We want to build a continuous passive motion machine for knees. After knee surgery the patient lies in bed and the machine slowly bends and straightens the leg, several hours a day. Clinics and hire firms would buy about 300 a year. They'll pay a middle price, but not for a machine that hurts somebody or needs a technician each week.

It has to move the knee from -10 to 120 degrees, on either leg, for thighs of 350 to 450 mm and lower legs of 410 to 550 mm from knee to sole. At its fastest, a full bend and return should take no more than 90 seconds. It carries a leg of 25 kg, and the patient may push on the footplate with 300 N along the shin. The thigh has to follow the patient's own hip without dragging on it. A stiff knee must never be forced, even if the software hangs, and the patient needs a stop key in the hand. The base can be 1.1 m long and 420 mm wide at most, so that the other leg has room on the bed. One nurse carries it, so keep it under 15 kg. Lengths are set by hand, and whatever touches the leg comes off for washing without tools.

It runs on 100 to 240 V through a standard IEC C14 inlet, meets IEC 60601-1 and is drip-proof to IP21. Settings go on the ISO 7810 chip cards that clinics already use. We're a small metalworking shop. We can pay for moulds up to about the size of a foot, but not for one as big as a base cover, and one fitter puts each machine together with hand tools.

**Design reasoning**

**1. What a 25 kg leg asks of the drive**

The leg weighs 245 N, and the moving frames add about 45 N. The hardest moment is the start from a straight knee, when everything lies flat. I lift the leg with a strut from the hip end and push the foot of the calf frame toward the hip. The strut then rises at 21 degrees and the line from its top to the driven pin at 9. The push is 290 / (tan 21 + tan 9) = about 535 N. At -10 degrees the angles are 18 and 6, and the same sum gives about 675 N. The leg's centre lies some 55 mm footward of the strut's top, which eases that to roughly 600 N, still to be measured at all leg lengths.

**2. A thigh that turns about a hip the machine can't reach**

- A hinge beside the patient's hip would lie about 150 mm beyond the strut's pivot. The base would grow from 959 to about 1,105 mm, just over the limit of 1,100, and uprights would stand beside the pelvis.
- I use a four-bar loop instead: strut, calf tube, thigh tube and a curved aluminium link on each side. It keeps the thigh tube aimed at the hip, with nothing there.

**3. One driven axis, low in the base**

- A motor at the knee could drive the same loop, but it would ride on the leg frame with its gearbox, beside the patient's knee, and be lifted at every stroke. A carriage along the base keeps that weight low.
- A 24 V gearmotor gives 1 N m at 255 rpm. Through a 1:1 belt and a ball screw of 4 mm lead, at 86%, that is 2π × 1 × 0.86 / 0.004 = 1,350 N.
- The driven pin stands 75 mm above the screw, and the slide pads' centres are 66 mm apart. At a friction of 0.15, the tilting costs 2 × 0.15 × 75 / 66 = 0.34 of the push, which leaves about 1,010 N.
- A trapezoidal screw at 40% would leave about 470 N, too little.
- The motor lies beside the rail. In line, its 126 mm would fill the hand hole's place or lengthen the base by about as much.

**4. A carriage that neither jams nor pinches**

- The rail is an aluminium extrusion, 54 by 50 mm. Acetal slide blocks run in it, and two gibs on silicone cords take up the play.
- The nut sits in a steel yoke that floats in the carriage, so the nut takes thrust and no side load.
- A 6 mm fin rises through the rail's slot between two silicone lips. Its head clears the hood by 25 mm, room for a finger. The drive bow comes within about 11 mm, though, and must be raised to 25 too; its room under the foot is to be worked out.

**5. Fitting different legs by hand**

- The leg frame is stainless tube, for wiping down: 19.05 mm outside, with 15.875 mm slides.
- The thigh's telescopes carry the leg. A slit collar grips each slide all round, with an estimated 450 N at 1 N m on its knob. With the drive at its limit of 670 N, each strut takes 335 / cos 21 = about 360 N from a straight knee, and about 400 N at the steeper angle just before 25 degrees, where the limit drops. That leaves the collars little to spare, so their grip is to be tested.
- The calf's telescopes take the footplate's push, 150 N each. A knob screw bears on each slide. At 1 N m, M6 presses with about 830 N, and friction of 0.12 on both sides of the slide gives about 200 N. On thigh and calf, a sprung pin in a row of holes must take the load, with the slides' strength worked out again.
- Rubber friction discs hold the foot's tilt and swivel, and pins in arc slots end them. The footplate is symmetrical, for either foot.

**6. Never forcing a stiff knee**

- Dogs inside the knee drums meet at -12 and 122 degrees, whatever the leg length.
- A potentiometer on the near knee reads the true angle, and the controller checks it against the motor's encoder.
- The motor board holds the push to about 670 N. Comparators that work without the controller lower this to 340 N from 25 degrees and to 210 N from 60, and block flexion at 121 or when a sensor wire breaks.
- The stop key opens a loop with a core of its own. The key, a broken core or a pulled plug drops the relay, which shorts the motor as a brake. A latch keeps it off.

**7. Slings that come off for washing**

Two polypropylene shells hang in three webbing straps, held by six cam clamps. Each strap has a loop round an 8 mm toggle at both ends. With the toggles pushed out, the straps pull through the open clamps.

**8. Mains and water kept apart**

- A bought, encapsulated medical supply gives 24 V at 65 W. The motor at 1.15 A draws 28 W.
- Inlet, supply and earth stud sit on the far side of the rail; motor, board and handset socket sit on the near side. The 24 V pair crosses under the belt.
- A foam gasket between rail and hood walls off the slot, and the pan has four drain holes.
- The knee sensor's coiled cable enters at the near hip arm and runs inside the base tube. The handset's cord plugs into the end wall.

**Making it, at 300 a year**

- Base: mild steel tube and 1.52 mm sheet, sawn, laser cut, folded, welded and powder coated. The lifting bar is cranked up beside the hand hole, so the hand lifts on steel.
- Hood: ABS, vacuum formed, since it is about 340 by 360 mm and too big for our injection moulds. The forming tool is as big, so its price has to be asked. The cross cover is cut flat and bent hot.
- Rail: extruded closed, then slotted and tapped.
- Carriage, bearing blocks and collars: milled aluminium.
- Leg frame: stainless tube, sawn or bent, with laser-cut lugs, TIG welded.
- Hinge halves, clamps, levers, footplate and handset shells: injection moulded, with draft. The clamp levers taper by 1 degree each way from the pin's height, since the straight ends of a cam 6.7 mm deep would drag in the mould. Pin holes in the hinges, clamps and clamp levers are drilled afterwards, in line.
- Grip liner, sensor cap and saddles: sintered nylon, without moulds.
- Bought: motor, screw, belt, bearings, supply, inlet, potentiometer, display, coiled cables, knobs, buckles and foot straps.

**Putting it together**

1. Weld and coat the base, with the holes for standoffs and earth stud masked; press these in.
2. Build the rail on the bench with screw, yoke, carriage, end blocks and seals. Screw it in from below.
3. Fit the motor. Put both pulleys on with the belt through the window in the pan's foot wall. For a belt change the hood comes off first, to reach the pulleys' screws.
4. Fit inlet, supply, board and wiring, then gasket, hood and cross cover.
5. Pin the struts to the base, then the leg frame to struts and carriage; add the links.
6. Fit sensor, lids, clamps, slings, foot unit and handset. Teach the sensor its zero and set the flexion guard.

**Check against the brief**

- Knee -10 to 120 degrees: met in the layout. The longest stroke, stop to stop over all leg lengths, is 634 mm, and the rail leaves 1 mm at each end. Errors in the welded frames can use that up, so it is to be measured on the first machine.
- Leg lengths: met, with thighs of 330 to 470 mm (350 to 450 asked) and 386 to 571 mm from knee to sole (410 to 550). The strut's straight part allows no more thigh travel, so very long and very short thighs don't fit.
- Either leg: met, since shells, clamps and footplate are symmetrical.
- Thigh following the hip without drag: to be tested, at the shortest and longest settings too.
- Bend and return in 90 s: met at rated speed, 2 × 634 / 17 = 75 s.
- Leg of 25 kg: to be tested. The board's 670 N is only about a tenth above the estimated need. The drive bow should yield near 730 N, so the limit can't go up much. It has to be bent from stronger tube, with size and mass still to be worked out. The patient's push adds to the leg's load on it, so the tube must be sized for both at once.
- Push of 300 N: to be tested with the heel, since it hangs on how hard the calf knobs are tightened. Missed with the ball of the foot: on a long foot it lies some 215 mm from the heel, so 150 from the tilt axis, and makes 45 N m. The two friction discs hold an estimated 14, so the tilt would slip to its stop. Toothed discs, sized for 45 N m, must replace these two.
- Stiff knee: missed as yet. The aim is under 100 N m at the knee with the controller dead, still to be tested. An operated knee may bear far less, so surgeons have to name the torque and the comparators be set below it. At 25 degrees a leg of 25 kg already takes most of the 340 N, though, so how a lower limit can still lift it is to be worked out. So is the torque in straightening, where the leg's weight adds to the drive's pull.
- Holding at rest: missed. A ball screw runs back, and only the shorted motor and friction hold the leg. It could sink, so the motor needs a spring-applied brake, for which room has to be found.
- Base: met, 959 by 381 mm of the 1,100 by 420 allowed. The handset and strap ends hang outside that width, up to some 230 mm from the middle, so the other leg's room there is to be tried on a bed.
- Mass under 15 kg: estimated at 12 to 13.5 kg as drawn, to be weighed. The stronger bow, the brake and the slide pins come on top, and must be added up before release.
- Washing without tools: met. The slings come off once their toggles are pushed out, and the footplate with its straps by unscrewing the swivel lever.
- Stop key in the hand, C14 inlet, chip card: met.
- Mains of 100 to 240 V: met, the supply's rated input.
- IP21 and IEC 60601-1: to be tested. The handset's card slot faces up as it hangs, so drips can run in, and it needs a cover.
- Middle price: not costed. Parts, moulds and hours still need prices.
- No weekly technician: not shown. For several hours a day, the life of motor brushes, gearbox, screw and slide blocks has to be worked out, and the greasing interval with it.
- One fitter with hand tools: to be tried on the first machine. Clinched parts, bushes and knee axles need a bench press, so the shop has to fit them beforehand.

**Not yet drawn**

The model that follows lacks these, and all hold up its release:
- slide pins and motor brake
- drive bow, stronger and higher
- toothed ankle discs
- comparator limits below the torque that surgeons name
- cover for the handset's card slot

design.py (build123d, millimetres) builds the pieces and their assembly, and ends with product, the parts list, where each made piece names the folder of its shop programs. Its other words: bodies: what moves as one, the first standing still; joins: how the copies of a body hold; joints: a tree, each at 0 in the pose drawn; stops: copies that meet at the end of a range; loops: pins that close a linkage; couples: gears, screws, belts and cables; springs: their two ends; order: each copy with the way it comes from, and how far; show: about six seconds of the product at work; bends: pressed aside as the other moves; carries: the load of its use; yearly: how many are made in a year; spec: the ratings, loads, sizes and flows of such a product; drives: what moves each axis; tools: tool points with their payload; unit: two parts of one bought reducer or screw; harnesses: wires and cables with their ends, holds and runs, cut to length. Part 1 of 3:

FILE: design.py
"""Knee CPM machine: a ball screw carriage bends and straightens a leg that lies in a linked tube frame."""

from math import atan2, cos, degrees, pi, radians, sin, sqrt, tan

from build123d import *


# ---- Stock
TUBE_D, TUBE_WALL = 19.05, 1.4  # frame tubes
SLIDE_D, SLIDE_WALL = 15.875, 1.6  # inner tubes
SHEET = 1.52
WEB = 1.5  # webbing

# ---- Base
BASE_Z = 18
SIDE_D, SIDE_WALL, SIDE_Y, SIDE_X = 28.575, 1.2, 176, (-920, -148)
BAR_X, BAR_HALF = -904, 165
BAR_RISE, BAR_CRANK, BAR_R, BAR_SCREWS = 14, (72, 126), 32, (-60, 60)  # the bar is cranked up beside the hand hole, so that the hand lifts on steel
ARM_D, ARM_X = 22.225, (-214, -24)
FORK_W, FORK_H, FORK_GAP, FORK_ROOT = 25.4, 22, 16.3, 14
FORK_HOLE = (-19, 0)  # a rod through both forks lines them up for welding
HIP_Z = 8 + FORK_H / 2
FLOOR_Z, FLOOR_HALF = 4, 166.5
DECK_Z = FLOOR_Z + SHEET
PAN_X, CROSS_X = (-863, -622), (-212, -150)
DUCT_X, DUCT_D = (-670, -178), 12  # the sensor cable's way into the side tube
HOOD_END, HOOD_WALL, HOOD_BOW = -617, 2.5, 30
HOOD_LEVELS = [  # height, half width, x of the tip, its corner radius, x of the hip end, its corner radius
    (32.6, 179, -948, 12, -611, 10), (39, 176, -945, 12, -611.6, 10), (43.5, 169, -938, 16, -612, 10), (47.5, 158, -924, 48, -612.4, 10),
    (54, 146, -909, 74, -613, 10), (62, 133, -893, 80, -614, 10), (67.8, 117, -874, 74, -617, 10), (70, 98, -852, 62, -623, 10)]
HOOD_TOP, LIP_Z, LIP_WALL = HOOD_LEVELS[-1][0], 50, 2.2  # the hip end turns down over the pan's wall, and thins as it is drawn
NOTCH_X, NOTCH_W, NOTCH_R, NOTCH_Z = -614.5, 56, 22.5, 56.5  # the rail's way through that lip
SLOT_W, SLOT_X = 24, (-842, -154)  # the foot end stays a finger's 25 clear of the fin at every setting
GASKET_W, GASKET_T = 8, 16  # closed-cell foam round the slot, squeezed by a quarter between hood and rail
DRAINS = [(x, y) for x in (-853, -633) for y in (-130, 60)]
GRIP_X, GRIP_SIZE, LINER_WALL, LINER_BEAM = -880, (100, 34), 2.6, (14, 134)
BELT_WINDOW, BELT_COVER, BELT_SCREWS, ROOF_W = ((-86, 22), (13, 56.5)), ((-101, 37), (9, 60)), [(-95, 47), (31, 47)], 37  # y and z in the pan's foot wall
COVER_X, COVER_W, COVER_Z, COVER_T = -180, 68, 56.5, 3
COVER_PATH = [48, (300, -11), 61, (20, -35), 2]
POST_D = 14
HOOD_POSTS = [(-790, 48), (-755, -35.5), (-640, 42), (-640, -42)]
RIM_POSTS, RIM_POST_Z, RIM_SLOPE = [(x, y) for x in (-835, -640) for y in (-150, 150)], 48.75, 28.5  # mitred to the hood's skirt
COVER_POSTS = [(-181, 39), (-181, -39)]
PADS = [(x, y) for x in (-849, -181) for y in (-150, 0, 150)]

# ---- Drive
RAIL_X, RAIL_W, RAIL_H, RAIL_WALL, RAIL_SLOT = (-829, -115), 54, 50, 3, 9
SCREW_Z = DECK_Z + RAIL_H / 2
PORTS, PORT_DEPTH = [(y, z) for y in (-22.5, 22.5) for z in (-20.5, 20.5)], 14
WAY_H, ROOM_W = 32.2, 36
RIB_W, RIB_H, RAIL_SCREWS = 11, 9, (-810, -640, -197, -165)
SEAL_SECTION = [(4.5, 0), (11, 0), (11, 2), (9.5, 2), (1.2, 15.5), (-0.1, 15.5), (-0.1, 14.5), (7.5, 2), (4.5, 2)]  # the lips press together, and the fin parts them
FIXED_T, FIXED_NOSE, FREE_T, FREE_NOSE, BLOCK_NOSE_D = 5, 12, 4, 7.5, 26.4  # the carriage runs over the blocks' noses
BEARING_D, BEARING_W, JOURNAL_D, END_FLOAT = 22, 7, 7.99, 1
FIXED_X = RAIL_X[0] - FIXED_T
RETAINER_T = 3.42  # it takes the screw's whole thrust
CARRIAGE_L, CARRIAGE_W, CARRIAGE_TOP, TUNNEL_W = 78, 34, 21, 28
TONGUE_H, TONGUE_T = 20, 3.5
FIN_AT, FIN_T, FIN_NECK, FIN_R, FIN_CORNER, FIN_THROAT = -55, 6, (-27, -5), 10, 3.3, 24
PROW_X, PROW_Z, PROW_DEPTH = (FIN_NECK[0] - 1, FIN_NECK[1] + 1), (30, 40.5), 3.5  # the neck is bevelled where it parts the lips
# The way is as extruded, within 0.3: the slide blocks have 0.5 of play up and 0.6 across, which two sprung gibs take up
SHOE_T, SHOE_H, SHOE_PAD, SHOE_EDGE, SHOE_SCREWS, GREASE = 6.7, WAY_H - 0.5, 12, 0.5, [(-24, 0), (24, 0)], 0.03
SHOE_Y = (GREASE - WAY_H / 2, GREASE - WAY_H / 2 + SHOE_H)
GIB_L, GIB_FLOOR, GIB_CORD_D = 40, 11.5, 4
GIB_SECTION = [(0, -SHOE_EDGE), (-SHOE_EDGE, 0), (-3.8, 0), (-3.8, -1.9), (-0.4, -5.3), (0, -5.3)]  # its slope squeezes the cord by 0.7
YOKE_AT, YOKE_T, YOKE_FLOAT, CROWN_R = -4, 6.35, 0.6, 60  # the nut's yoke floats and rocks in the carriage, so the nut takes thrust alone
LEAD, NUT_D, NUT_L, NUT_FLATS, NOSE_D, NOSE_L = 4, 24, 26, 4, 18, 10
PULLEY_D, PULLEY_L, SPACER_L = 18 * 5 / pi, 18, 3  # HTD 5M, 18 teeth
PULLEY_X = FIXED_X - SPACER_L
BELT_CENTRES, MOTOR_Z = 67.5, 38  # belt 225-5M-9
MOTOR_Y = -sqrt(BELT_CENTRES**2 - (MOTOR_Z - SCREW_Z) ** 2)
MOTOR_X, MOTOR_L, ENCODER_L, MOTOR_SCREWS = -831, 126, 14, [(y, z) for y in (-12.4, 12.4) for z in (-12.4, 12.4)]
BRACKET_T, BRACKET_W, BRACKET_L, MOUNT_H = 2.28, 75, 62, 8
BUFFER = (18, 40, 3)  # hard rubber between bracket and thrust block takes the belt's pull, which the soft mounts can't
MOUNTS = [(x, y) for x in (16, 54) for y in (-29, 29)]
STANDOFF_H = 8
BOARD_AT, BOARD_SIZE, BOARD_T = (-765, -134), (124, 52), 1.6
BOARD_HOLES = [(x, y) for x in (-57.5, 57.5) for y in (-21.5, 21.5)]
TRIMMER_AT = (-30, 2)  # under the board, over a hole in the pan
SUPPLY_AT, SUPPLY_HOLES = (-770, 95), [(x, y) for x in (-34.9, 34.9) for y in (-22.2, 22.2)]
EARTH_AT = (-700, 135)
INLET_AT, INLET_CUT = (88, 30), (47, 28)  # IEC 60320 C14 module
SOCKET_AT, FUSE_AT = (-70, 22), (-120, 32)
GLAND_H, GLAND_DEPTH = 12, 8
CLIP_AT, WIRE_CLIPS = (-440, 18), [(-850, 28, 90), (-850, -32, 90), (-725, -98, 0)]  # x, y, heading

# ---- Leg frame
KNEE_X, KNEE_Z, LEG_SLOPE, FRAME_Y = -265, 175, 7, 152
SOCKET_FLOOR, SOCKET_END, SOCKET_D, SOCKET_PIN = 29, 54, 26, 42
CALF_END, THIGH_END, ANKLE = 300, 221, 443
CALF_KNOB, CALF_SLIDE, CALF_TRAVEL = 284, (-11, 275), (-115, 70)
LUG_AT, LUG_DROP, LUG_T, LUG_R = 119, 21, 6.35, 9
STRUT_Y = FRAME_Y - TUBE_D / 2 - LUG_T / 2
STRUT_SLOPE, STRUT_RISE, CRANK_ANGLE, HOOK_R = 9.5, 41, 35, 24
STRUT_END, STRUT_STOP, STRUT_PIVOT = -167, -190, -220
PINCH_D, PINCH_SOCKET, PINCH_X, PINCH_BORES = 23, 14, (3, 21), (19.1, 16)  # the strut's collar, from the tube's mouth
PINCH_SLIT, PINCH_SPINE, PINCH_TOP, PINCH_R, PINCH_HOLE = 1.6, -7.5, 23, 8, 8.7
PINCH_RELIEF = 6  # the cross slit ends in a round hole, so that the spine flexes with the slide's play without a notch
PINCH_ROOT = (PINCH_X[0] - PINCH_SLIT + PINCH_RELIEF / 2, PINCH_SPINE + PINCH_RELIEF / 2)
PINCH_SCREW, THIGH_HUB = (sum(PINCH_X) / 2, 14), 8  # 1 N m on the knob holds about 450 N; a leg of 25 kg puts 310 at the most on a strut
HIP_SLIDE, HIP_TAIL, THIGH_TRAVEL = -254, 9, (-85, 55)  # thighs of 330 to 470, all that the strut's straight allows
HIP_WALL, HIP_GROOVE = 2.4, 1.4  # its stop groove is blind, so the collar squeezes a closed tube
CLEVIS_L, CLEVIS_SPIGOT, CLEVIS_GAP, CLEVIS_ROOT = 26, 10, 6.7, 11
STOP_SLOT, TICK_W, TICK_DEPTH, TICK_PITCH = 4.4, 1.2, 0.3, 10
BOSS_D, BOSS_L = 11, 8
BOW_AT, BOW_ANGLE, BOW_DEPTH, BOW_R = 235, 34, 245, 130
BOW_WALL = 2.4
CHEEK_T, CHEEK_GAP, CHEEK_L, CHEEK_ANGLE = 3.04, 6.5, 61, 39  # their reach keeps the longest leg's foot unit over the seals at every tilt and knee angle
HOOP_AT, HOOP_D, HOOP_WALL, HOOP_R, HOOP_ANGLE = 204, 9.525, 1.2, 185, 45
LINK_AT, LINK_Y, LINK_T, COLLAR_D = 182, 177, 3.04, 9
DRUM_D, DRUM_H, DRUM_GAP, HUB_H, AXLE_D, HUB_BORE = 50, 16, 0.5, 10, 10, 12
KNEE_STOPS, DOG_RADII, DOG_H = (-12, 122), (15, 21.3), 3  # the dogs in each drum end extension and flexion at every leg length
DRUM_RELIEF = DRUM_D + 4.6  # the sockets pass each other until the dogs meet
LID_T, CAP_H, LID_SCREWS = 3, 21, [(-17, 0), (17, 0)]
SENSOR_SCREWS = [(8.2 * cos(radians(a)), 8.2 * sin(radians(a))) for a in (90, 210, 330)]

# ---- Leg shells, straps and clamps
CALF_CLAMPS, THIGH_CLAMP = (-231, -113), 151
CLAMP_HALF, CLAMP_W, CLAMP_DECK, CLAMP_TOP, CLAMP_GAP = 22.5, 28, 12.6, 24.5, 36.6
# Shut, the cam's first tooth stands past centre, and the strap's pull draws the last one deeper in; upright, the cam leaves 4.3, and the strap's doubled end pulls through
CAM_R, CAM_DROP, CAM_TEETH, CAM_TOOTH_H, CAM_BITE, LEVER_T = 3.2, 6.7, (1.5, -1, -3.5), 0.5, 0.7, 2.8
CLAMP_PIN, LEVER_RANGE = (9.5, CLAMP_DECK + WEB - CAM_BITE + CAM_DROP), (0, 185)
CLAMP_STUD_L, CLAMP_SEAT = 4, 11  # a weld stud leaves the tube's bore free for the slide
SKIRT_Z, SKIRT_LEAN = 4, 5
RIDGE_ANGLE, RIDGE_FLANK = 35, 1.6  # a ridge lifts the strap over the nut and ends the lever's overtravel
RIDGE_H = 3 * WEB * (1 - cos(radians(RIDGE_ANGLE))) + RIDGE_FLANK * sin(radians(RIDGE_ANGLE))
RIDGE_RUN = 1 + 3 * WEB * sin(radians(RIDGE_ANGLE)) + RIDGE_FLANK * cos(radians(RIDGE_ANGLE))
SHELL_T, EDGE_R, EDGE_RUN = 2, 8, 8
CALF_SLING, THIGH_SLING = (170, 43), (140, 55)  # radius, half angle
CALF_SHELL, CALF_NARROW, THIGH_SHELL = (-250, -82), 25, (72, 228)
CALF_SCOOPS, THIGH_SCOOPS = (3, 10), (32, 3)
STRAP_W, TOGGLE_D, TOGGLE_L = 32, 8, 36
# Each strap ends in a loop that is sewn flat and open at both sides. With its toggles pushed out, a sling comes off for washing without a tool
LOOP_R, LOOP_BEND, LOOP_ANGLE, LOOP_LAP = TOGGLE_D / 2 - 0.2, 3, 50, 12
LOOP_RUN = (2 * LOOP_R - 0.1 - (LOOP_R + LOOP_BEND + WEB) * (1 - cos(radians(LOOP_ANGLE)))) / sin(radians(LOOP_ANGLE))
ROLL = [(LOOP_R, 180 + LOOP_ANGLE), LOOP_RUN, (LOOP_BEND, -LOOP_ANGLE), LOOP_LAP]
CALF_TAILS = [22, (22, -66), 66, *ROLL], [22, (10, -88), 30, *ROLL]
SHIN_TAILS = [15, (10, -90), 76, *ROLL], CALF_TAILS[1]
THIGH_TAILS = [27, (12, -86), 76, *ROLL], [27, (12, -86), 30, *ROLL]

# ---- Foot
FOOT_TILT, SOLE_X, SOLE_WALL, SOLE_DRAFT, CUP_H = -2, -61, 3, 3, 64
SOLE_CORNERS = [(22, -68, 24), (51, -28, 30), (69, 199, 16), (0, 234, 110)]  # across, along, radius
SOLE_RIM = [(-80, 62), (-48, 62), (0, 46), (54, 13), (66, 13), (77, 31), (103, 31), (115, 12), (245, 12)]
SOLE_EDGE_R, HEEL_R = 8, 28
SOLE_BOSSES, SOLE_BOSS_H = [(x, y) for x in (-36, 36) for y in (-8, 84)], 8
CARRIER_T, CARRIER_SIZE, CARRIER_MID = 6.35, (112, 122), 37
DISC_T, FOOT_T, FOOT_W, FOOT_R = 1.5, 4.76, 48, 12
CARRIER_X = SOLE_X - SOLE_BOSS_H - CARRIER_T
FOOT_X = CARRIER_X - DISC_T - FOOT_T
ANKLE_D, ANKLE_W, SWIVEL_Z = 38, 20, 10
TILT_RANGE, SWIVEL_RANGE, PEG_D, PEG_L, PEG_R, PEG_SEAT = (-40, 25), (-30, 30), 5, 10, 12, 6  # stop pins in arc slots
FOOT_HALF = FRAME_Y - ANKLE_W / 2 - DISC_T
FOOT_PATH = [FOOT_HALF - FOOT_R - FOOT_T, (FOOT_R, 90), -FOOT_X - FOOT_R - FOOT_T + 19]
NECK = 8  # DIN 603 M8
SWIVEL_LEVER_H, SWIVEL_THREAD = 11.5, 9.5
BINDING_T, BINDING_W, BINDING_PITCH, BUCKLE_BASE = 2, 20, 4, 6
PAD_T, PAD_SEAMS = 8, (0.26, 0.44, 0.62, 0.8)
KEEPER_T, KEEPER_GRIP, KEEPER_W, KEEPERS, PAD_LEAD = 0.8, 0.2, 15, (0.2, 0.8), 10  # a pad slides along its strap in two elastic keepers, back to the strap's nut
ANKLE_PATH, ANKLE_PAD, ANKLE_SWING = [24, (60, -21), 198, (110, -34), 100], (88, 155, 44), -33  # a pad's start on its strap, its length and its width
INSTEP_PATH, INSTEP_PAD, INSTEP_SWING = [18, (20, -34), 127, (90, -38), 64], (36, 110, 62), -5

# ---- Handset
HANDSET_AT = (-172, -197, 78)
HANDSET_CORNERS = [(29, -156, 12), (31, -96, 25), (42, -76, 25), (42, 0, 10)]
CASE_H, CASE_WALL, CASE_DRAFT, FACE_RIM, FACE_DEPTH = 16, 2, 2, 6, 0.4
CASE_SCREWS = [(-32.5, -65), (32.5, -65), (-19, -130), (19, -130)]
PANEL_Z, WELL_FLOOR = 8.5, 2.1  # top of the board and floor of the screw wells
WINDOW_Y, WINDOW = -33, (60, 43)
SOFT_KEYS, SOFT_KEY = [(-16, -65), (0, -65), (16, -65)], (11, 7)
RUN_KEYS, RUN_KEY = [(-12.5, -113), (12.5, -113)], (20, 12)
ARROWS_Y, ARROWS = -87, (33, 28)
CARD = (54, 85.6, 0.76)  # ISO 7810 ID-1
READER_PINS_Y = -58.4  # they come through the board beside the display
CARD_PROUD, CORD_D, SENSOR_CABLE_D = 6, 4.2, 3.5
KNEE_TURNS, CORD_TURNS = (14, 24, (72, 12)), (17, 42, (14, 14))  # the coils: outside diameter, turns, straight tails
TIE_AT, TIE_W, TIE_T, TIE_REACH = -68, 3.6, 1.1, 22
HANGER_T, HANGER_W, HANGER_RIVETS = 0.61, 40, [(-8, -70), (8, -70)]

# ---- Frames that the links are drawn in
LEG = Pos(KNEE_X, 0, KNEE_Z) * Rot(0, LEG_SLOPE, 0)
STRUT = Pos(0, 0, HIP_Z) * Rot(0, STRUT_SLOPE, 0)
BOW = LEG * Pos(-BOW_AT, 0, 0) * Rot(0, -BOW_ANGLE, 0)
CHEEK = BOW * Pos(-BOW_DEPTH, 0, 0) * Rot(0, CHEEK_ANGLE, 0) * Pos(-CHEEK_L, 0, 0)
FOOT = LEG * Pos(-ANKLE, 0, 0) * Rot(0, FOOT_TILT, 0)
END, SIDE = Location(Plane.YZ), Location(Plane.XZ)
SOLE = FOOT * Pos(SOLE_X, 0, 0) * END
HANDSET = LEG * Pos(HANDSET_AT) * SIDE
SIDES = (-1, 1)


def spot(frame, x=0, y=0, z=0):
    return (frame * Pos(x, y, z)).position


def way(frame, x=0, y=0, z=0):
    return spot(frame, x, y, z) - frame.position


TOP_PIN, DRIVE_PIN = spot(LEG, -LUG_AT, 0, -LUG_DROP), CHEEK.position
LINK_LOW, LINK_HIGH = spot(STRUT, STRUT_PIVOT, 0, STRUT_RISE), spot(LEG, LINK_AT)
LINK_L = (LINK_HIGH - LINK_LOW).length
LINK = Pos(LINK_LOW) * Rot(0, -degrees(atan2(LINK_HIGH.Z - LINK_LOW.Z, LINK_HIGH.X - LINK_LOW.X)), 0)
STRUT_TOP = spot(STRUT.inverse(), *TOP_PIN)
CRANK_L = (STRUT_TOP.Z - STRUT_RISE) / sin(radians(CRANK_ANGLE))
CRANK_X = STRUT_TOP.X + CRANK_L * cos(radians(CRANK_ANGLE))
CRANK = STRUT * Pos(CRANK_X, 0, STRUT_RISE) * Rot(0, CRANK_ANGLE, 0)
CARRIAGE = Pos(DRIVE_PIN.X - FIN_AT, 0, SCREW_Z)
FIN_H = DRIVE_PIN.Z - SCREW_Z

# ---- Features that many pieces share
CUT, KEEP = Mode.SUBTRACT, Mode.INTERSECT


def rod(d, start, end, at=((0, 0),), plane=Plane.XY, mode=Mode.ADD):
    """Cylinders square to a plane, from start to end."""
    with Locations(*[plane.location * Pos(*p, (start + end) / 2) for p in at]):
        Cylinder(d / 2, abs(end - start), mode=mode)


def bore(d, start, end, at=((0, 0),), plane=Plane.XY):
    rod(d, start, end, at, plane, CUT)


def countersink(d, top, at, plane=Plane.XY):
    with Locations(*[plane.location * Pos(*p, top - d / 4) for p in at]):
        Cone(0, d / 2, d / 2, mode=CUT)


def slab(xs, ys, zs, mode=Mode.ADD):
    with Locations((sum(xs) / 2, sum(ys) / 2, sum(zs) / 2)):
        Box(abs(xs[1] - xs[0]), abs(ys[1] - ys[0]), abs(zs[1] - zs[0]), mode=mode)


def outline(corners, plane=Plane.XY):
    """A polygon; a corner with a third number is rounded to that radius."""
    clockwise = sum(a[0] * b[1] - a[1] * b[0] for a, b in zip(corners, [*corners[1:], corners[0]])) < 0
    face = Face(Wire.make_polygon([c[:2] for c in (corners[::-1] if clockwise else corners)]))
    for x, y, r in (c for c in corners if len(c) == 3):
        face = face.fillet_2d(r, [face.vertices().sort_by_distance((x, y, 0))[0]])
    return plane * face


def rounded(us, vs, r):
    return [(us[0], vs[0], r), (us[1], vs[0], r), (us[1], vs[1], r), (us[0], vs[1], r)]


def both_sides(half):
    return [*half, *[(-c[0], *c[1:]) for c in half[::-1] if c[0]]]


def grown(corners, by):
    """The corners of a counter-clockwise rounded polygon, moved outward."""
    out = []
    for before, (x, y, r), after in zip([corners[-1], *corners], corners, [*corners[1:], corners[0]]):
        a, b = Vector(x - before[0], y - before[1]).normalized(), Vector(after[0] - x, after[1] - y).normalized()
        shift = Vector(a.Y + b.Y, -a.X - b.X) * (by / (1 + a.dot(b)))
        out.append((x + shift.X, y + shift.Y, r + (by if a.cross(b).Z > 0 else -by)))
    return out


def turned(*profile):
    """Revolves (diameter, z) corners about z."""
    revolve(outline([(d / 2, z) for d, z in profile], Plane.XZ), Axis.Z)


def pillar(d, root, tip, at=((0, 0),), draft=1, plane=Plane.XY, mode=Mode.ADD):
    """Drafted round bosses or cores, d across at the root."""
    small = d - 2 * abs(tip - root) * tan(radians(draft))
    with Locations(*[plane.location * Pos(*p, (root + tip) / 2) for p in at]):
        Cone(*((d / 2, small / 2) if tip > root else (small / 2, d / 2)), abs(tip - root), mode=mode)


def hexagon(flats, start, end, mode=Mode.ADD):
    corners = [(flats / sqrt(3) * cos(k * pi / 3), flats / sqrt(3) * sin(k * pi / 3)) for k in range(6)]
    extrude(outline(corners, Plane.XY.offset(start)), end - start, mode=mode)


def sector(radii, start, angle):
    """Part of a ring, counter-clockwise from start."""
    inner, outer = (Edge.make_circle(r, start_angle=0, end_angle=angle).rotate(Axis.Z, start) for r in radii)
    return Face(Wire([outer, Edge.make_line(outer @ 1, inner @ 1), inner, Edge.make_line(inner @ 0, outer @ 0)]))


def band(ahead, behind, t):
    """The section of a bent strip whose underside passes through the origin along x.
    Each way is a list of straight lengths and (inside radius, angle) bends; a positive angle folds up."""
    edges = []
    for path, hand in ((ahead, 1), (behind, -1)):
        at, heading = Vector(), 0
        up = lambda a: Vector(-hand * sin(a), 0, cos(a))
        for step in path:
            if isinstance(step, tuple):
                turn = radians(step[1])
                r = step[0] + t if turn > 0 else -step[0]
                centre = at + up(heading) * r
                edges += [Edge.make_three_point_arc(*[centre - up(heading + turn * f) * (r - lift) for f in (0, 0.5, 1)]) for lift in (0, t)]
                heading += turn
                at = centre - up(heading) * r
            else:
                to = at + Vector(hand * cos(heading), 0, sin(heading)) * step
                edges += [Edge.make_line(at + up(heading) * lift, to + up(heading) * lift) for lift in (0, t)]
                at = to
        edges.append(Edge.make_line(at, at + up(heading) * t))
    return Face(Wire(edges))


def tube(d, wall, start, end):
    """A tube along x."""
    rod(d, start, end, plane=Plane.YZ)
    bore(d - 2 * wall, start, end, plane=Plane.YZ)


def bent_tube(d, wall, corners, radius):
    with BuildLine(mode=Mode.PRIVATE) as path:
        FilletPolyline(*corners, radius=radius)
    with BuildSketch(Plane(corners[0], z_dir=Vector(corners[1]) - Vector(corners[0])), mode=Mode.PRIVATE) as section:
        Circle(d / 2)
        Circle(d / 2 - wall, mode=CUT)
    sweep(section.sketch, path.wire())


def make_ring(outside, inside, length):
    with BuildPart() as part:
        rod(outside, 0, length)
        bore(inside, 0, length)
    return part.part


# ---- Base
def make_side_tube():
    with BuildPart() as part:
        tube(SIDE_D, SIDE_WALL, *SIDE_X)
        bore(DUCT_D, 0, SIDE_D, [(x, 0) for x in DUCT_X], Plane.XZ)
        bore(16, 0, SIDE_D, [(BAR_X, 0)], Plane.XZ)
    return part.part


def make_handle_bar():
    half = [(-BAR_HALF, 0, 0), (-BAR_CRANK[1], 0, 0), (-BAR_CRANK[0], 0, BAR_RISE)]
    with BuildPart() as part:
        bent_tube(SLIDE_D, SLIDE_WALL, both_sides(half), BAR_R)
        bore(4, 0, BAR_RISE + SLIDE_D, [(x, 0) for x in BAR_SCREWS])
    return part.part


def make_hip_arm():
    with BuildPart() as part:
        tube(ARM_D, SLIDE_WALL, *ARM_X)
        bore(DUCT_D, -ARM_D, ARM_D, [(DUCT_X[1], 0)], Plane.XZ)
    return part.part


def make_hip_fork():
    with BuildPart() as part:
        slab((ARM_X[1], 0), (-FORK_W / 2, FORK_W / 2), (-FORK_H / 2, FORK_H / 2))
        rod(FORK_H, -FORK_W / 2, FORK_W / 2, plane=Plane.XZ)
        extrude(outline([(-FORK_ROOT, -FORK_GAP / 2, 3.05), (FORK_H, -FORK_GAP / 2), (FORK_H, FORK_GAP / 2), (-FORK_ROOT, FORK_GAP / 2, 3.05)]), FORK_H, both=True, mode=CUT)
        bore(6, -FORK_W, FORK_W, plane=Plane.XZ)
        bore(4, -FORK_W, FORK_W, [FORK_HOLE], Plane.XZ)
    return part.part


def channel_path(xs):
    return [(xs[1] - xs[0]) / 2 - 2 * SHEET, (SHEET, 90), 62]


def channel(xs, foot_wall, hip_wall):
    """A folded floor between the side tubes; each wall's top edge is a list of (y, height over the bed)."""
    extrude(band(channel_path(xs), channel_path(xs), SHEET), FLOOR_HALF, both=True)
    for top, reach in ((foot_wall, -200), (hip_wall, 200)):
        edge = [(y, z - FLOOR_Z) for y, z in top]
        extrude(outline(both_sides([*edge, (FLOOR_HALF + 1, edge[-1][1]), (FLOOR_HALF + 1, 80)]), Plane.YZ), reach, mode=CUT)
    bore(SIDE_D + 0.2, -200, 200, [(s * SIDE_Y, BASE_Z - FLOOR_Z) for s in SIDES], Plane.YZ)


def make_pan():
    mid, half = sum(PAN_X) / 2, (PAN_X[1] - PAN_X[0]) / 2
    floor = lambda places, x0=0, y0=0: [(x0 + x - mid, y0 + y) for x, y in places]
    with BuildPart() as part:
        channel(PAN_X, [(70, 64.5), (100, 61), (165, 40)], [(105, 65), (130, 59), (152, 46.5), (165, 40)])
        slab((half - 7, half), (-RAIL_W / 2 - 0.5, RAIL_W / 2 + 0.5), (0, 80), CUT)
        y, z = INLET_AT[0], INLET_AT[1] - FLOOR_Z
        slab((half - 3, half), (y - INLET_CUT[0] / 2, y + INLET_CUT[0] / 2), (z - INLET_CUT[1] / 2, z + INLET_CUT[1] / 2), CUT)
        bore(12.4, half - 3, half, [(y, z - FLOOR_Z) for y, z in (SOCKET_AT, FUSE_AT)], Plane.YZ)
        foot_wall = Plane((-half, 0, -FLOOR_Z), (0, 1, 0), (1, 0, 0))
        extrude(outline(rounded(*BELT_WINDOW, 3), foot_wall), SHEET, mode=CUT)
        bore(4.2, 0, SHEET, BELT_SCREWS, foot_wall)
        bore(5.5, 0, SHEET, floor([(x, 0) for x in RAIL_SCREWS[:2]]))
        bore(3, 0, SHEET, floor(DRAINS))
        bore(6, 0, SHEET, floor([TRIMMER_AT], *BOARD_AT))
        bore(4.5, 0, SHEET, floor(MOUNTS, MOTOR_X, MOTOR_Y))
        bore(4.2, 0, SHEET, floor(BOARD_HOLES, *BOARD_AT) + floor(SUPPLY_HOLES, *SUPPLY_AT) + floor(HOOD_POSTS + RIM_POSTS))
        bore(4, 0, SHEET, floor([EARTH_AT]))
    return part.part


ROOF_BEND = RAIL_H / 2 - 2 * SHEET
ROOF_PATHS = [ROOF_BEND, (SHEET, 90), FIXED_X - RETAINER_T - 0.5 - PAN_X[0] - SHEET], [10]


def make_belt_cover():
    """Closes the window through which belt and pulleys go on; its tab roofs them under the hood's slot. Its origin lies on the screw's axis, with x up."""
    ys, zs = BELT_COVER
    with BuildPart() as part:
        extrude(outline(rounded([z - SCREW_Z for z in zs], [-y for y in ys], 4)), SHEET)
        slab((ROOF_BEND - 2, RAIL_H), (-ROOF_W / 2 - 2, ROOF_W / 2 + 2), (0, SHEET), CUT)
        extrude(band(*ROOF_PATHS, SHEET), ROOF_W / 2, both=True)
        bore(3.6, 0, SHEET, [(z - SCREW_Z, -y) for y, z in BELT_SCREWS])
    return part.part


def make_cross_member():
    mid, half = sum(CROSS_X) / 2, (CROSS_X[1] - CROSS_X[0]) / 2
    top = [(55, COVER_Z - 0.5), (105, COVER_Z - 6), (163, COVER_Z - 17.5)]
    with BuildPart() as part:
        channel(CROSS_X, top, top)
        for s in SIDES:  # the rail fills both gaps closely and props the walls
            slab((s * half, s * (half - 7)), (-RAIL_W / 2 - 0.25, RAIL_W / 2 + 0.25), (0, 80), CUT)
        bore(22.5, -half, half, [(s * STRUT_Y, HIP_Z - FLOOR_Z) for s in SIDES], Plane.YZ)
        with BuildSketch():
            with Locations(*[(x - mid, 0) for x in RAIL_SCREWS[2:]]):
                SlotOverall(8, 5.5)
        extrude(amount=SHEET, mode=CUT)
        bore(4.2, 0, SHEET, [(x - mid, y) for x, y in COVER_POSTS])
    return part.part


def hood_body(levels):
    sections = []
    for z, half, tip, r, back, back_r in levels:
        bow = HOOD_BOW * (half / SIDE_Y) ** 2
        corners = [(tip + bow, half), (back, half), (back, -half), (tip + bow, -half)]
        face = Face(Wire([*Wire.make_polygon(corners, close=False).edges(), Edge.make_three_point_arc(corners[3], (tip, 0), corners[0])]))
        face = face.fillet_2d(r, face.vertices().sort_by(Axis.X)[:2])
        sections.append(Pos(0, 0, z) * face.fillet_2d(back_r, face.vertices().sort_by(Axis.X)[-2:]).outer_wire())
    return Solid.make_loft(sections)


def hood_inside():
    """The hood's levels moved in by its wall, square to the skin."""
    levels = []
    for k, (z, half, tip, r, back, back_r) in enumerate(HOOD_LEVELS):
        low, high = HOOD_LEVELS[max(k - 1, 0)], HOOD_LEVELS[min(k + 1, len(HOOD_LEVELS) - 1)]
        slope, lip = (atan2(high[0] - low[0], low[i] - high[i]) if z < HOOD_TOP else 0 for i in (1, 4))
        step, back_step = HOOD_WALL * sin(slope), LIP_WALL * sin(lip)
        levels.append((z - HOOD_WALL * cos(slope), half - step, tip + step, r - step, back - back_step, back_r - back_step))
    return levels


def make_hood():
    with BuildPart() as part:
        add(hood_body(HOOD_LEVELS))
        add(hood_body(hood_inside()), mode=CUT)
        slab((HOOD_END, 0), (-200, 200), (0, LIP_Z), CUT)
        extrude(outline(rounded((NOTCH_X - NOTCH_R, 0), (-NOTCH_W / 2, NOTCH_W / 2), NOTCH_R)), NOTCH_Z, mode=CUT)
        with BuildSketch():
            with Locations((sum(SLOT_X) / 2, 0)):
                RectangleRounded(SLOT_X[1] - SLOT_X[0], SLOT_W, 6)
            with Locations((GRIP_X, 0)):
                SlotOverall(*GRIP_SIZE, rotation=90)
        extrude(amount=100, mode=CUT)
    return part.part


def make_grip_liner():
    """Lines the hand hole, and ties the hood's nose to the handle bar."""
    foot, reach = BASE_Z + BAR_RISE + SLIDE_D / 2, (GRIP_SIZE[0] - GRIP_SIZE[1]) / 2
    with BuildPart() as part:
        with BuildSketch(Plane.XY.offset(foot)):
            with Locations((BAR_X, 0)):
                RectangleRounded(*LINER_BEAM, 5)
            with Locations((GRIP_X, 0)):
                SlotOverall(*[size + 2 * LINER_WALL for size in GRIP_SIZE], rotation=90)
                SlotOverall(*GRIP_SIZE, rotation=90, mode=CUT)
        extrude(amount=HOOD_TOP - foot)
        extrude(outline([(GRIP_X, -reach), (PAN_X[0] + 5, -reach - 26), (PAN_X[0] + 5, reach + 26), (GRIP_X, reach)]), HOOD_TOP, mode=CUT)  # the pan's wall is the fourth side
        add(hood_body(hood_inside()), mode=KEEP)
        bore(2.8, foot, foot + 10, [(BAR_X, y) for y in BAR_SCREWS])
    return part.part


def make_hood_gasket():
    """Walls the slot off from the electrics, so that what is spilt runs out along the rail; its ends fill the gap in the pan's wall."""
    w, length, end = SLOT_W / 2, PAN_X[1] - SLOT_X[0], RAIL_W / 2 + 0.5
    half = [(w + GASKET_W, -GASKET_W, 4), (w + GASKET_W, length - 14), (end, length - 8), (end, length), (w, length), (w, 0)]
    with BuildPart() as part:
        extrude(outline(both_sides(half)), GASKET_T)
    return part.part


def make_cross_cover():
    with BuildPart() as part:
        extrude(band(COVER_PATH, COVER_PATH, COVER_T), COVER_W / 2, both=True)
        extrude(outline(both_sides([(SLOT_W / 2, COVER_X - SLOT_X[1] - 1, 3), (SLOT_W / 2, COVER_W)])), 10, both=True, mode=CUT)
    return part.part


def make_post(top):
    with BuildPart() as part:
        rod(POST_D, 0, top - DECK_Z)
        bore(2.7, 0, 14)
    return part.part


def make_hood_post():
    return make_post(HOOD_TOP - HOOD_WALL)


def make_rim_post():
    with BuildPart() as part:
        add(make_post(HOOD_TOP))
        split(bisect_by=Plane((0, 0, RIM_POST_Z - DECK_Z), z_dir=(sin(radians(RIM_SLOPE)), 0, cos(radians(RIM_SLOPE)))), keep=Keep.BOTTOM)
    return part.part


def make_cover_post():
    return make_post(COVER_Z)


# ---- Rail and drive
def rail_section():
    with BuildSketch(mode=Mode.PRIVATE) as section:
        RectangleRounded(RAIL_W, RAIL_H, 4)
        RectangleRounded(RAIL_W - 2 * RAIL_WALL, WAY_H, 0.4, mode=CUT)
        RectangleRounded(ROOM_W, RAIL_H - 2 * RAIL_WALL, 1, mode=CUT)
        with Locations((0, (RIB_H - RAIL_H) / 2)):
            RectangleRounded(RIB_W, RIB_H, 1)
        with Locations(*PORTS):
            Circle(3.3 / 2, mode=CUT)
    return section.sketch


RAIL_L, RAIL_SLOT_L = RAIL_X[1] - RAIL_X[0], SLOT_X[1] + 2 - RAIL_X[0]


def make_rail():
    with BuildPart() as part:
        extrude(Plane.YZ * rail_section(), RAIL_L)
        with BuildSketch():
            SlotOverall(2 * RAIL_SLOT_L, RAIL_SLOT)
        extrude(amount=RAIL_H, mode=CUT)
        bore(4, 0, PORT_DEPTH, PORTS, Plane.YZ)
        bore(4, RAIL_L - PORT_DEPTH, RAIL_L, PORTS, Plane.YZ)
        bore(5, -RAIL_H / 2, 0, [(x - RAIL_X[0], 0) for x in RAIL_SCREWS])
    return part.part


def make_slot_seal():
    with BuildPart() as part:
        extrude(outline(SEAL_SECTION, Plane.YZ), (SLOT_X[1] - SLOT_X[0]) / 2, both=True)
    return part.part


def block(t, nose):
    """A flange on the rail's end with a nose that reaches into it; z points away from the rail."""
    extrude(outline(both_sides([(RAIL_W / 2, -RAIL_H / 2, 4), (RAIL_W / 2, RAIL_H / 2, 4)])), t)
    rod(BLOCK_NOSE_D, -nose, 0)
    bore(4.5, 0, t, PORTS)


def make_thrust_block():
    with BuildPart() as part:
        block(FIXED_T, FIXED_NOSE)
        bore(BEARING_D, FIXED_T - 2 * BEARING_W, FIXED_T)  # 22 H7
        countersink(BEARING_D + 1, FIXED_T, [(0, 0)])
        bore(18, -FIXED_NOSE, 0)
    return part.part


END_SEAT = BEARING_W + 2 * END_FLOAT  # the bearing floats both ways


def make_end_block():
    with BuildPart() as part:
        block(FREE_T, FREE_NOSE)
        bore(BEARING_D, -FREE_NOSE, END_SEAT - FREE_NOSE)  # 22 H7
        pillar(BEARING_D + 1, -FREE_NOSE, 1 - FREE_NOSE, draft=45, mode=CUT)
        bore(18, 0, END_SEAT + 0.5 - FREE_NOSE)
    return part.part


def make_bearing_retainer():
    with BuildPart() as part:
        with BuildSketch():
            RectangleRounded(RAIL_W, RAIL_H - 0.6, 4)
        extrude(amount=RETAINER_T)
        bore(19.2, 0, RETAINER_T)
        bore(4.5, 0, RETAINER_T, PORTS)
    return part.part


def carriage_side():
    """The carriage seen from the side. The fin's head leans out a finger's 25 over the hood, and its back leans away from the drive bow."""
    half, (foot, hip), chin = CARRIAGE_L / 2, FIN_NECK, FIN_H - FIN_R
    with BuildSketch(mode=Mode.PRIVATE) as side:
        add(outline([(-half, -TONGUE_H / 2), (half, -TONGUE_H / 2), (half, CARRIAGE_TOP), (hip, CARRIAGE_TOP, FIN_CORNER), (hip, PROW_Z[1] + 7, 16), (hip - 9, FIN_H, 12),
                     (FIN_AT + FIN_R * sin(pi / 12), FIN_H + FIN_R * cos(pi / 12)), (FIN_AT, chin), (foot, chin, FIN_THROAT), (foot, CARRIAGE_TOP, FIN_CORNER), (-half, CARRIAGE_TOP)]))
        with Locations((FIN_AT, FIN_H)):
            Circle(FIN_R)
    return side.sketch


def yoke_slot():
    """Open below; its crowned walls touch the yoke at the screw's height only."""
    with BuildSketch(mode=Mode.PRIVATE) as slot:
        with Locations((YOKE_AT, -3)):
            RectangleRounded(YOKE_T + 1.5, 32, 3)
        with Locations(*[(YOKE_AT + s * (YOKE_T / 2 + 0.05 + CROWN_R), 0) for s in SIDES]):
            Circle(CROWN_R, mode=CUT)
    return slot.sketch


def make_carriage():
    """It straddles the ball nut; a tongue on each side carries a slide block."""
    half, flank = CARRIAGE_L / 2, CARRIAGE_W / 2 + TONGUE_T
    with BuildPart() as part:
        extrude(Plane.XZ * carriage_side(), FIN_T / 2, both=True)
        slab((-half, half), (-CARRIAGE_W / 2, CARRIAGE_W / 2), (0, CARRIAGE_TOP))
        slab((-half, half), (-flank, flank), (-TONGUE_H / 2, TONGUE_H / 2))
        slab((-half, half), (-TUNNEL_W / 2, TUNNEL_W / 2), (-TUNNEL_W / 2, TUNNEL_W / 2), CUT)
        extrude(Plane.XZ * yoke_slot(), flank, both=True, mode=CUT)
        bore(10, -FIN_T, FIN_T, [(FIN_AT, FIN_H)], Plane.XZ)
        bore(3, -flank, flank, SHOE_SCREWS, Plane.XZ)
        for x in PROW_X:
            for s in SIDES:
                extrude(outline([(x - PROW_DEPTH, s * FIN_T / 2), (x, s * (FIN_T / 2 - PROW_DEPTH)), (x + PROW_DEPTH, s * FIN_T / 2)], Plane.XY.offset(PROW_Z[0])), PROW_Z[1] - PROW_Z[0], mode=CUT)
                countersink(2 * PROW_DEPTH, FIN_T / 2, [(x, -s * z) for z in PROW_Z], Plane((0, 0, 0), (1, 0, 0), (0, s, 0)))
    return part.part


def make_nut_yoke():
    body, ear, ear_h = (size - YOKE_FLOAT for size in (TUNNEL_W / 2, CARRIAGE_W / 2 + TONGUE_T, TONGUE_H / 2))
    with BuildPart() as part:
        extrude(outline(both_sides([(body, -body, 2), (body, -ear_h), (ear, -ear_h, 1), (ear, ear_h, 1), (body, ear_h), (body, body, 2)])), YOKE_T)
        bore(NOSE_D, 0, YOKE_T)  # M18 x 1
    return part.part


def shoe_side():
    with BuildSketch(mode=Mode.PRIVATE) as side:
        add(outline(rounded((-CARRIAGE_L / 2, CARRIAGE_L / 2), SHOE_Y, 1)))
        add(outline(rounded((-GIB_L / 2 - 0.6, GIB_L / 2 + 0.6), (GIB_FLOOR, WAY_H), 1.6)), mode=CUT)
        with Locations((0, SHOE_Y[0] - 5.2)):
            SlotCenterToCenter(CARRIAGE_L - 2 * SHOE_PAD - 6, 12, mode=CUT)
    return side.sketch


def make_slide_block():
    """A channel over the carriage's tongue that bears on the rail at its two ends, with a notch for the gib between them; its screws only keep it on."""
    with BuildPart() as part:
        extrude(shoe_side(), SHOE_T)
        for y in SHOE_Y:  # clear of the way's round corners
            extrude(outline([(y - SHOE_EDGE, SHOE_T), (y, SHOE_T - SHOE_EDGE), (y + SHOE_EDGE, SHOE_T)], Plane.YZ), CARRIAGE_L, both=True, mode=CUT)
        slab((-CARRIAGE_L, CARRIAGE_L), (-TONGUE_H / 2, TONGUE_H / 2), (0, TONGUE_T), CUT)
        bore(3.4, 0, SHOE_T, SHOE_SCREWS)
        countersink(7.3, SHOE_T, SHOE_SCREWS)
    return part.part


def make_gib():
    """A rubber cord under its slope pushes it into the way's upper corner, which holds the carriage down and in the middle."""
    with BuildPart() as part:
        extrude(outline(GIB_SECTION, Plane.YZ), GIB_L / 2, both=True)
    return part.part


def make_gib_cord():  # 50 Shore A
    with BuildPart() as part:
        rod(GIB_CORD_D, -GIB_L / 2, GIB_L / 2, plane=Plane.YZ)
    return part.part


def make_pulley_spacer():
    return make_ring(12, 8.1, SPACER_L)


def make_belt_buffer():
    with BuildPart() as part:
        with BuildSketch():
            RectangleRounded(*BUFFER[:2], 1)
        extrude(amount=BUFFER[2])
    return part.part


MOTOR_RISE = MOTOR_Z - DECK_Z - MOUNT_H
BRACKET_PATHS = [BRACKET_L - 10], [10 - BRACKET_T, (BRACKET_T, 90), MOTOR_RISE + 19 - 2 * BRACKET_T]


def make_motor_bracket():
    """Its origin lies 10 behind the motor's face."""
    with BuildPart() as part:
        extrude(band(*BRACKET_PATHS, BRACKET_T), BRACKET_W / 2, both=True)
        bore(22.5, -20, 0, [(0, MOTOR_RISE)], Plane.YZ)
        bore(4.5, -20, 0, [(y, z + MOTOR_RISE) for y, z in MOTOR_SCREWS], Plane.YZ)
        with BuildSketch():
            with Locations(*[(x - 10, y) for x, y in MOUNTS]):
                SlotOverall(7.5, 4.5, rotation=90)  # to tension the belt
        extrude(amount=BRACKET_T, mode=CUT)
    return part.part


# ---- Struts
HIP_SLOT = (STRUT_STOP - THIGH_TRAVEL[1], STRUT_STOP - THIGH_TRAVEL[0])
CALF_SLOT = (ANKLE - CALF_KNOB + CALF_TRAVEL[0], ANKLE - CALF_KNOB + CALF_TRAVEL[1])
HIP_TICKS = range(STRUT_END + PINCH_X[1] - THIGH_TRAVEL[1], STRUT_END + PINCH_X[1] + 1 - THIGH_TRAVEL[0], TICK_PITCH)
CALF_TICKS = range(ANKLE - CALF_END + CALF_TRAVEL[1], ANKLE - CALF_END + CALF_TRAVEL[0], -TICK_PITCH)


def slot_and_ticks(slot, depth, ticks, z):
    """A slide's stop slot below and its scale above. The stop screw's 4 mm dog meets the slot's ends."""
    a, b, w = slot[0] - 2, slot[1] + 2, STOP_SLOT / 2
    extrude(outline([(a, -w, 2.1), (b, -w, 2.1), (b, w, 2.1), (a, w, 2.1)], Plane.XY.offset(z - SLIDE_D / 2 + depth)), -SLIDE_D, mode=CUT)
    with Locations(*[(x, 0, z + SLIDE_D / 2) for x in ticks]):
        Box(TICK_W, SLIDE_D, 2 * TICK_DEPTH, mode=CUT)


def make_hip_slide():
    with BuildPart() as part:
        bent_tube(SLIDE_D, HIP_WALL, [(HIP_SLIDE, 0, STRUT_RISE), (0, 0, STRUT_RISE), (0, 0, -HIP_TAIL)], HOOK_R)
        bore(8, -SLIDE_D, SLIDE_D, plane=Plane.XZ)
        slot_and_ticks(HIP_SLOT, HIP_GROOVE, HIP_TICKS, STRUT_RISE)
    return part.part


def make_strut_tube():
    """Its origin is the middle of the mitre."""
    with BuildPart() as part:
        tube(TUBE_D, TUBE_WALL, -TUBE_D, STRUT_END - CRANK_X)
        split(bisect_by=Plane.YZ.rotated((0, CRANK_ANGLE / 2, 0)))
        bore(6.5, -TUBE_D, 0, [(STRUT_STOP - CRANK_X, 0)])
    return part.part


def make_strut_crank():
    with BuildPart() as part:
        tube(TUBE_D, TUBE_WALL, CLEVIS_L - CRANK_L, TUBE_D)
        split(bisect_by=Plane.YZ.rotated((0, -CRANK_ANGLE / 2, 0)), keep=Keep.BOTTOM)
    return part.part


CLEVIS_PROFILE = [(0, 8), (11, 8), (18.8, 1), (18.8, -CLEVIS_L), (16, -CLEVIS_L), (16, -CLEVIS_L - CLEVIS_SPIGOT + 0.5), (15, -CLEVIS_L - CLEVIS_SPIGOT), (0, -CLEVIS_L - CLEVIS_SPIGOT)]


def make_clevis():
    with BuildPart() as part:
        turned(*CLEVIS_PROFILE)
        slab((-TUBE_D, TUBE_D), (-CLEVIS_GAP / 2, CLEVIS_GAP / 2), (-CLEVIS_ROOT, TUBE_D), CUT)
        bore(6, -TUBE_D, TUBE_D, plane=Plane.XZ)
    return part.part


def make_boss():
    return make_ring(BOSS_D, 6, BOSS_L)  # M6


STRUT_STUD_L, THIGH_STUD_L = LINK_Y - STRUT_Y - TUBE_D / 2, LINK_Y - FRAME_Y - TUBE_D / 2
STRUT_STUD_PROFILE = [(0, STRUT_STUD_L), (14, STRUT_STUD_L), (14, 8), (BOSS_D, 4), (BOSS_D, 0), (0, 0)]


def make_strut_stud():
    with BuildPart() as part:
        turned(*STRUT_STUD_PROFILE)
        bore(6, STRUT_STUD_L - 13, STRUT_STUD_L)  # M6
        bore(5, STRUT_STUD_L - 17, STRUT_STUD_L)
    return part.part


def make_thigh_stud():
    return make_ring(BOSS_D, 6, THIGH_STUD_L)  # M6


def make_saddle():
    """Its origin lies on the tube's axis."""
    with BuildPart() as part:
        rod(16, 4, LINK_Y - FRAME_Y - 0.1)
        bore(TUBE_D + 0.2, -10, 10, plane=Plane.YZ)
        bore(BOSS_D + 0.3, 0, 30)
        bore(14, 0, 12)  # room for the weld
    return part.part


def make_strut_collar():
    """A socket on the strut's mouth and a slit ring, joined by a spine below. The knob draws the ring shut round the slide; its nut goes in from either side."""
    (start, end), r = PINCH_X, PINCH_D / 2
    with BuildPart() as part:
        rod(PINCH_D, -PINCH_SOCKET, end, plane=Plane.YZ)
        extrude(outline([(start, 0), (end, 0), (end, PINCH_TOP, PINCH_R), (start, PINCH_TOP, PINCH_R)], Plane.XZ), r, both=True)
        bore(PINCH_BORES[0], -PINCH_SOCKET, 0, plane=Plane.YZ)
        bore(PINCH_BORES[1], 0, end, plane=Plane.YZ)
        for d, x, inward in zip(PINCH_BORES, (-PINCH_SOCKET, end), (1, -1)):
            pillar(d + 1, x, x + inward, draft=45, plane=Plane.YZ, mode=CUT)
        bore(PINCH_HOLE, -r, r, [PINCH_SCREW], Plane.XZ)
        slab((start - PINCH_SLIT, start), (-PINCH_D, PINCH_D), (PINCH_ROOT[1], PINCH_TOP), CUT)
        bore(PINCH_RELIEF, -r, r, [PINCH_ROOT], Plane.XZ)
        slab((-PINCH_SOCKET, end), (-PINCH_SLIT / 2, PINCH_SLIT / 2), (0, PINCH_TOP), CUT)
    return part.part


def make_sickle_link():
    with BuildPart() as part:
        with BuildSketch():
            with BuildLine():
                back = Spline((-12, 9), (48, 36), (LINK_L + 4, 11.3), tangents=[(0.6, 0.8), (0.94, -0.34)])
                ThreePointArc(back @ 1, (LINK_L + 12, 0), (LINK_L - 4, -11.3))
                belly = Spline((LINK_L - 4, -11.3), (56, 10), (12, -9), tangents=[(-0.94, 0.34), (-0.6, -0.8)])
                ThreePointArc(belly @ 1, (-9, -12), back @ 0)
            make_face()
        extrude(amount=LINK_T, dir=(0, 0, 1))
        bore(COLLAR_D, 0, LINK_T, [(0, 0), (LINK_L, 0)])
    return part.part


COLLAR_L = LINK_T + 2.2


def make_link_collar():
    with BuildPart() as part:
        rod(COLLAR_D - 0.06, 0, COLLAR_L)
        rod(15, COLLAR_L - 2, COLLAR_L)
        bore(6.2, 0, COLLAR_L)
    return part.part


CLIPS = {6: (5, 11, 0.7), 8: (6, 12, 0.7), 10: (8, 16, 1)}  # DIN 6799 by shaft: groove, outside, thickness
HIP_PIN, STRUT_PIN, CARRIAGE_PIN = (6, FORK_W + 0.3), (6, 19), (8, CHEEK_GAP + 2 * CHEEK_T + 0.3)  # diameter, grip


def pin_profile(d, grip):
    shank, tip = d - 0.04, grip + 3
    return [(0, tip), (shank - 1, tip), (shank, tip - 0.5), (shank, 0), (d + 3, 0), (d + 3, -2), (0, -2)]


def clip_groove(d, z):
    groove, _, t = CLIPS[d]
    revolve(outline([(groove / 2, z), (d, z), (d, z + t + 0.1), (groove / 2, z + t + 0.1)], Plane.XZ), Axis.Z, mode=CUT)


def make_pin(d, grip):
    with BuildPart() as part:
        turned(*pin_profile(d, grip))
        clip_groove(d, grip)
    return part.part


def make_hip_pin():
    return make_pin(*HIP_PIN)


def make_strut_pin():
    return make_pin(*STRUT_PIN)


def make_carriage_pin():
    return make_pin(*CARRIAGE_PIN)

# ---- Calf and thigh frames
def make_calf_tube():
    with BuildPart() as part:
        tube(TUBE_D, TUBE_WALL, -CALF_END, -SOCKET_FLOOR)
        bore(4, -TUBE_D, TUBE_D, [(-SOCKET_PIN, 0)], Plane.XZ)
        bore(6.5, -TUBE_D, TUBE_D, [(-CALF_KNOB, 0)], Plane.XZ)
    return part.part


def make_thigh_tube():
    with BuildPart() as part:
        tube(TUBE_D, TUBE_WALL, SOCKET_FLOOR, THIGH_END)
        bore(4, -TUBE_D, TUBE_D, [(SOCKET_PIN, 0)], Plane.XZ)
    return part.part


def make_calf_slide():
    """Its origin is the ankle; z points outboard."""
    with BuildPart() as part:
        tube(SLIDE_D, SLIDE_WALL, *CALF_SLIDE)
        bore(8.2, -SLIDE_D, SLIDE_D)
        slot_and_ticks(CALF_SLOT, SLIDE_D / 2, CALF_TICKS, 0)
    return part.part


def make_drive_bow():
    with BuildPart() as part:
        bent_tube(SLIDE_D, BOW_WALL, [(0, -FRAME_Y, 0), (-BOW_DEPTH, -FRAME_Y, 0), (-BOW_DEPTH, FRAME_Y, 0), (0, FRAME_Y, 0)], BOW_R)
        bore(TUBE_D, -60, 60, [(s * FRAME_Y, 0) for s in SIDES], Plane.YZ.rotated((0, BOW_ANGLE, 0)))
    return part.part


def make_thigh_bow():
    with BuildPart() as part:
        bent_tube(HOOP_D, HOOP_WALL, [(0, -FRAME_Y, 0), (0, 0, -FRAME_Y * tan(radians(HOOP_ANGLE))), (0, FRAME_Y, 0)], HOOP_R)
        bore(TUBE_D, -HOOP_D, HOOP_D, [(s * FRAME_Y, 0) for s in SIDES], Plane.YZ)
    return part.part


def make_strut_lug():
    with BuildPart() as part:
        rod(2 * LUG_R, 0, LUG_T)
        slab((-LUG_R, LUG_R), (0, LUG_DROP + 2), (0, LUG_T))
        bore(8, 0, LUG_T)
    return part.part


def make_bow_cheek():
    with BuildPart() as part:
        rod(2 * FIN_R, 0, CHEEK_T)
        slab((0, CHEEK_L), (-FIN_R, FIN_R), (0, CHEEK_T))
        bore(SLIDE_D + 0.1, 0, CHEEK_T, [(CHEEK_L, 0)])
        bore(8, 0, CHEEK_T)
    return part.part


# ---- Knee
def hinge_socket():
    """The room for the tube. Its lower half ends in the tube's stop; the upper is cored on to the drum."""
    with BuildPart(mode=Mode.PRIVATE) as part:
        rod(TUBE_D + 0.25, 18, SOCKET_END + 30, plane=Plane.YZ)
        pillar(TUBE_D + 1.25, SOCKET_END, SOCKET_END - 1.5, draft=30, plane=Plane.YZ)
        slab((0, SOCKET_FLOOR), (-TUBE_D, TUBE_D), (-TUBE_D, 1), CUT)
        bore(DRUM_D - 0.5, 0, DRUM_H)
    return part.part


DOG_START, DOG_ANGLE, DOG_TRACK = 90 - KNEE_STOPS[0] / 2, 180 - (KNEE_STOPS[1] - KNEE_STOPS[0]) / 2, DOG_RADII[1] + 0.6


def make_hinge_half(drilled=True):
    """A drum with a tube socket along x; two of them face each other across z = 0, each with its dog in the other's track."""
    track, outer = DRUM_GAP + DOG_H, DOG_TRACK
    floor = track + 3
    with BuildPart() as part:
        rod(SOCKET_D, 18, SOCKET_END, plane=Plane.YZ)
        pillar(DRUM_RELIEF, -SOCKET_D / 2, DRUM_GAP, mode=CUT)
        pillar(DRUM_D, DRUM_GAP, DRUM_H)
        pillar(DRUM_D - 6, DRUM_H, floor, mode=CUT)
        pillar(19, floor, HUB_H)
        pillar(6.5, floor, DRUM_H, LID_SCREWS)
        pillar(2.4, DRUM_H, floor, LID_SCREWS, 0.5, mode=CUT)
        pillar(HUB_BORE - 0.3, HUB_H, 0, mode=CUT)
        revolve(outline([(10, 0), (outer + 0.1, 0), (outer, track), (10.1, track)], Plane.XZ), Axis.Z, mode=CUT)
        extrude(Pos(0, 0, track) * sector(DOG_RADII, DOG_START - 0.2, DOG_ANGLE + 0.4), track + DOG_H, dir=(0, 0, -1), taper=1)
        add(hinge_socket(), mode=CUT)
        if drilled:
            bore(HUB_BORE, 0, HUB_H)
            bore(4, -SOCKET_D, SOCKET_D, [(SOCKET_PIN, 0)])
    return part.part


def make_thrust_washer():  # it lies between the drums' rims, centred by the dogs
    return make_ring(DRUM_D - 0.5, 2 * DOG_RADII[1] + 0.4, 2 * DRUM_GAP)


AXLE_GROOVE, AXLE_TIP, BLADE_T, BLADE_L = HUB_H + 0.3, 15.5, 2.46, 3
AXLE_PROFILE = [(0, AXLE_TIP), (AXLE_D - 1.04, AXLE_TIP), (AXLE_D - 0.04, AXLE_TIP - 0.5), (AXLE_D - 0.04, 0.3), (HUB_BORE - 0.6, 0.3), (HUB_BORE + 0.08, 0),
                (HUB_BORE + 0.08, -HUB_H), (15.5, -HUB_H), (15.5, -HUB_H - 2), (0, -HUB_H - 2)]


def make_knee_axle():  # knurled where the thigh half grips it
    with BuildPart() as part:
        turned(*AXLE_PROFILE)
        clip_groove(AXLE_D, AXLE_GROOVE)
        slab((-AXLE_D, AXLE_D), (-1.2, 1.2), (AXLE_TIP - BLADE_L, AXLE_TIP), CUT)
    return part.part


def make_hinge_lid():
    with BuildPart() as part:
        rod(DRUM_D - 0.5, 0, LID_T)
        bore(3.2, 0, LID_T, LID_SCREWS)
    return part.part


def make_sensor_plate():
    with BuildPart() as part:
        rod(43, 0, SHEET)
        bore(10.6, 0, SHEET)
        bore(2.8, 0, SHEET, SENSOR_SCREWS)
        bore(3.1, 0, SHEET, LID_SCREWS)  # close holes, so that it can't slip; zero is taught to the controller
    return part.part


SENSOR_LEAD_Z = 6.5


def make_sensor_cap():
    with BuildPart() as part:
        rod(DRUM_D - 0.5, 0, CAP_H)
        fillet(part.edges().sort_by(Axis.Z)[-1], 2)
        bore(DRUM_D - 5, 0, CAP_H - 2.5)
        rod(8, SHEET, CAP_H - 1, LID_SCREWS)
        bore(3.3, 0, CAP_H, LID_SCREWS)
        bore(6, CAP_H - 2.5, CAP_H, LID_SCREWS)
        slab((-3, 3), (-DRUM_D, -15), (0, SENSOR_LEAD_Z), CUT)
        bore(6, 15, DRUM_D, [(0, SENSOR_LEAD_Z)], Plane.XZ)
    return part.part


# ---- Shells, straps and clamps
def make_strap_clamp(drilled=True):
    """A skirted saddle for a tube along x, with an ear at each end; the strap hides its nut."""
    a, w, gap = CLAMP_HALF, CLAMP_W / 2, CLAMP_GAP / 2
    plan = lambda x, y, z: outline(both_sides([(x, -y), (x, y)]), Plane.XY.offset(z))
    foot = 1.4 + RIDGE_H / tan(radians(RIDGE_ANGLE))
    with BuildPart() as part:
        extrude(outline(both_sides([(w + 0.4, 0), (w, CLAMP_TOP, 4)]), Plane.YZ), a + 1, both=True)
        extrude(plan(a + 0.3, w + 2, 0), CLAMP_TOP, taper=1, mode=KEEP)
        extrude(plan(gap + 0.2, w + 2, CLAMP_TOP), CLAMP_DECK - CLAMP_TOP, taper=1, mode=CUT)
        extrude(plan(a - 2.8, w - 2.4, 0), TUBE_D / 2, taper=1, mode=CUT)
        extrude(plan(a - 2.8, w + 2, 0), SKIRT_Z, taper=SKIRT_LEAN, mode=CUT)
        for s in SIDES:
            bore(TUBE_D + 0.1, s * (a - 4), s * (a + 1), plane=Plane.YZ)
            extrude(outline(both_sides([(foot, CLAMP_DECK), (1.4, CLAMP_DECK + RIDGE_H)]), Plane.YZ.offset(5 * s)), s * (gap - 8))
        bore(3.6, 0, CLAMP_DECK)
        pillar(9, CLAMP_DECK, CLAMP_SEAT, mode=CUT)
        if drilled:
            bore(3, -a - 1, a + 1, [CLAMP_PIN], Plane.YZ)
    return part.part
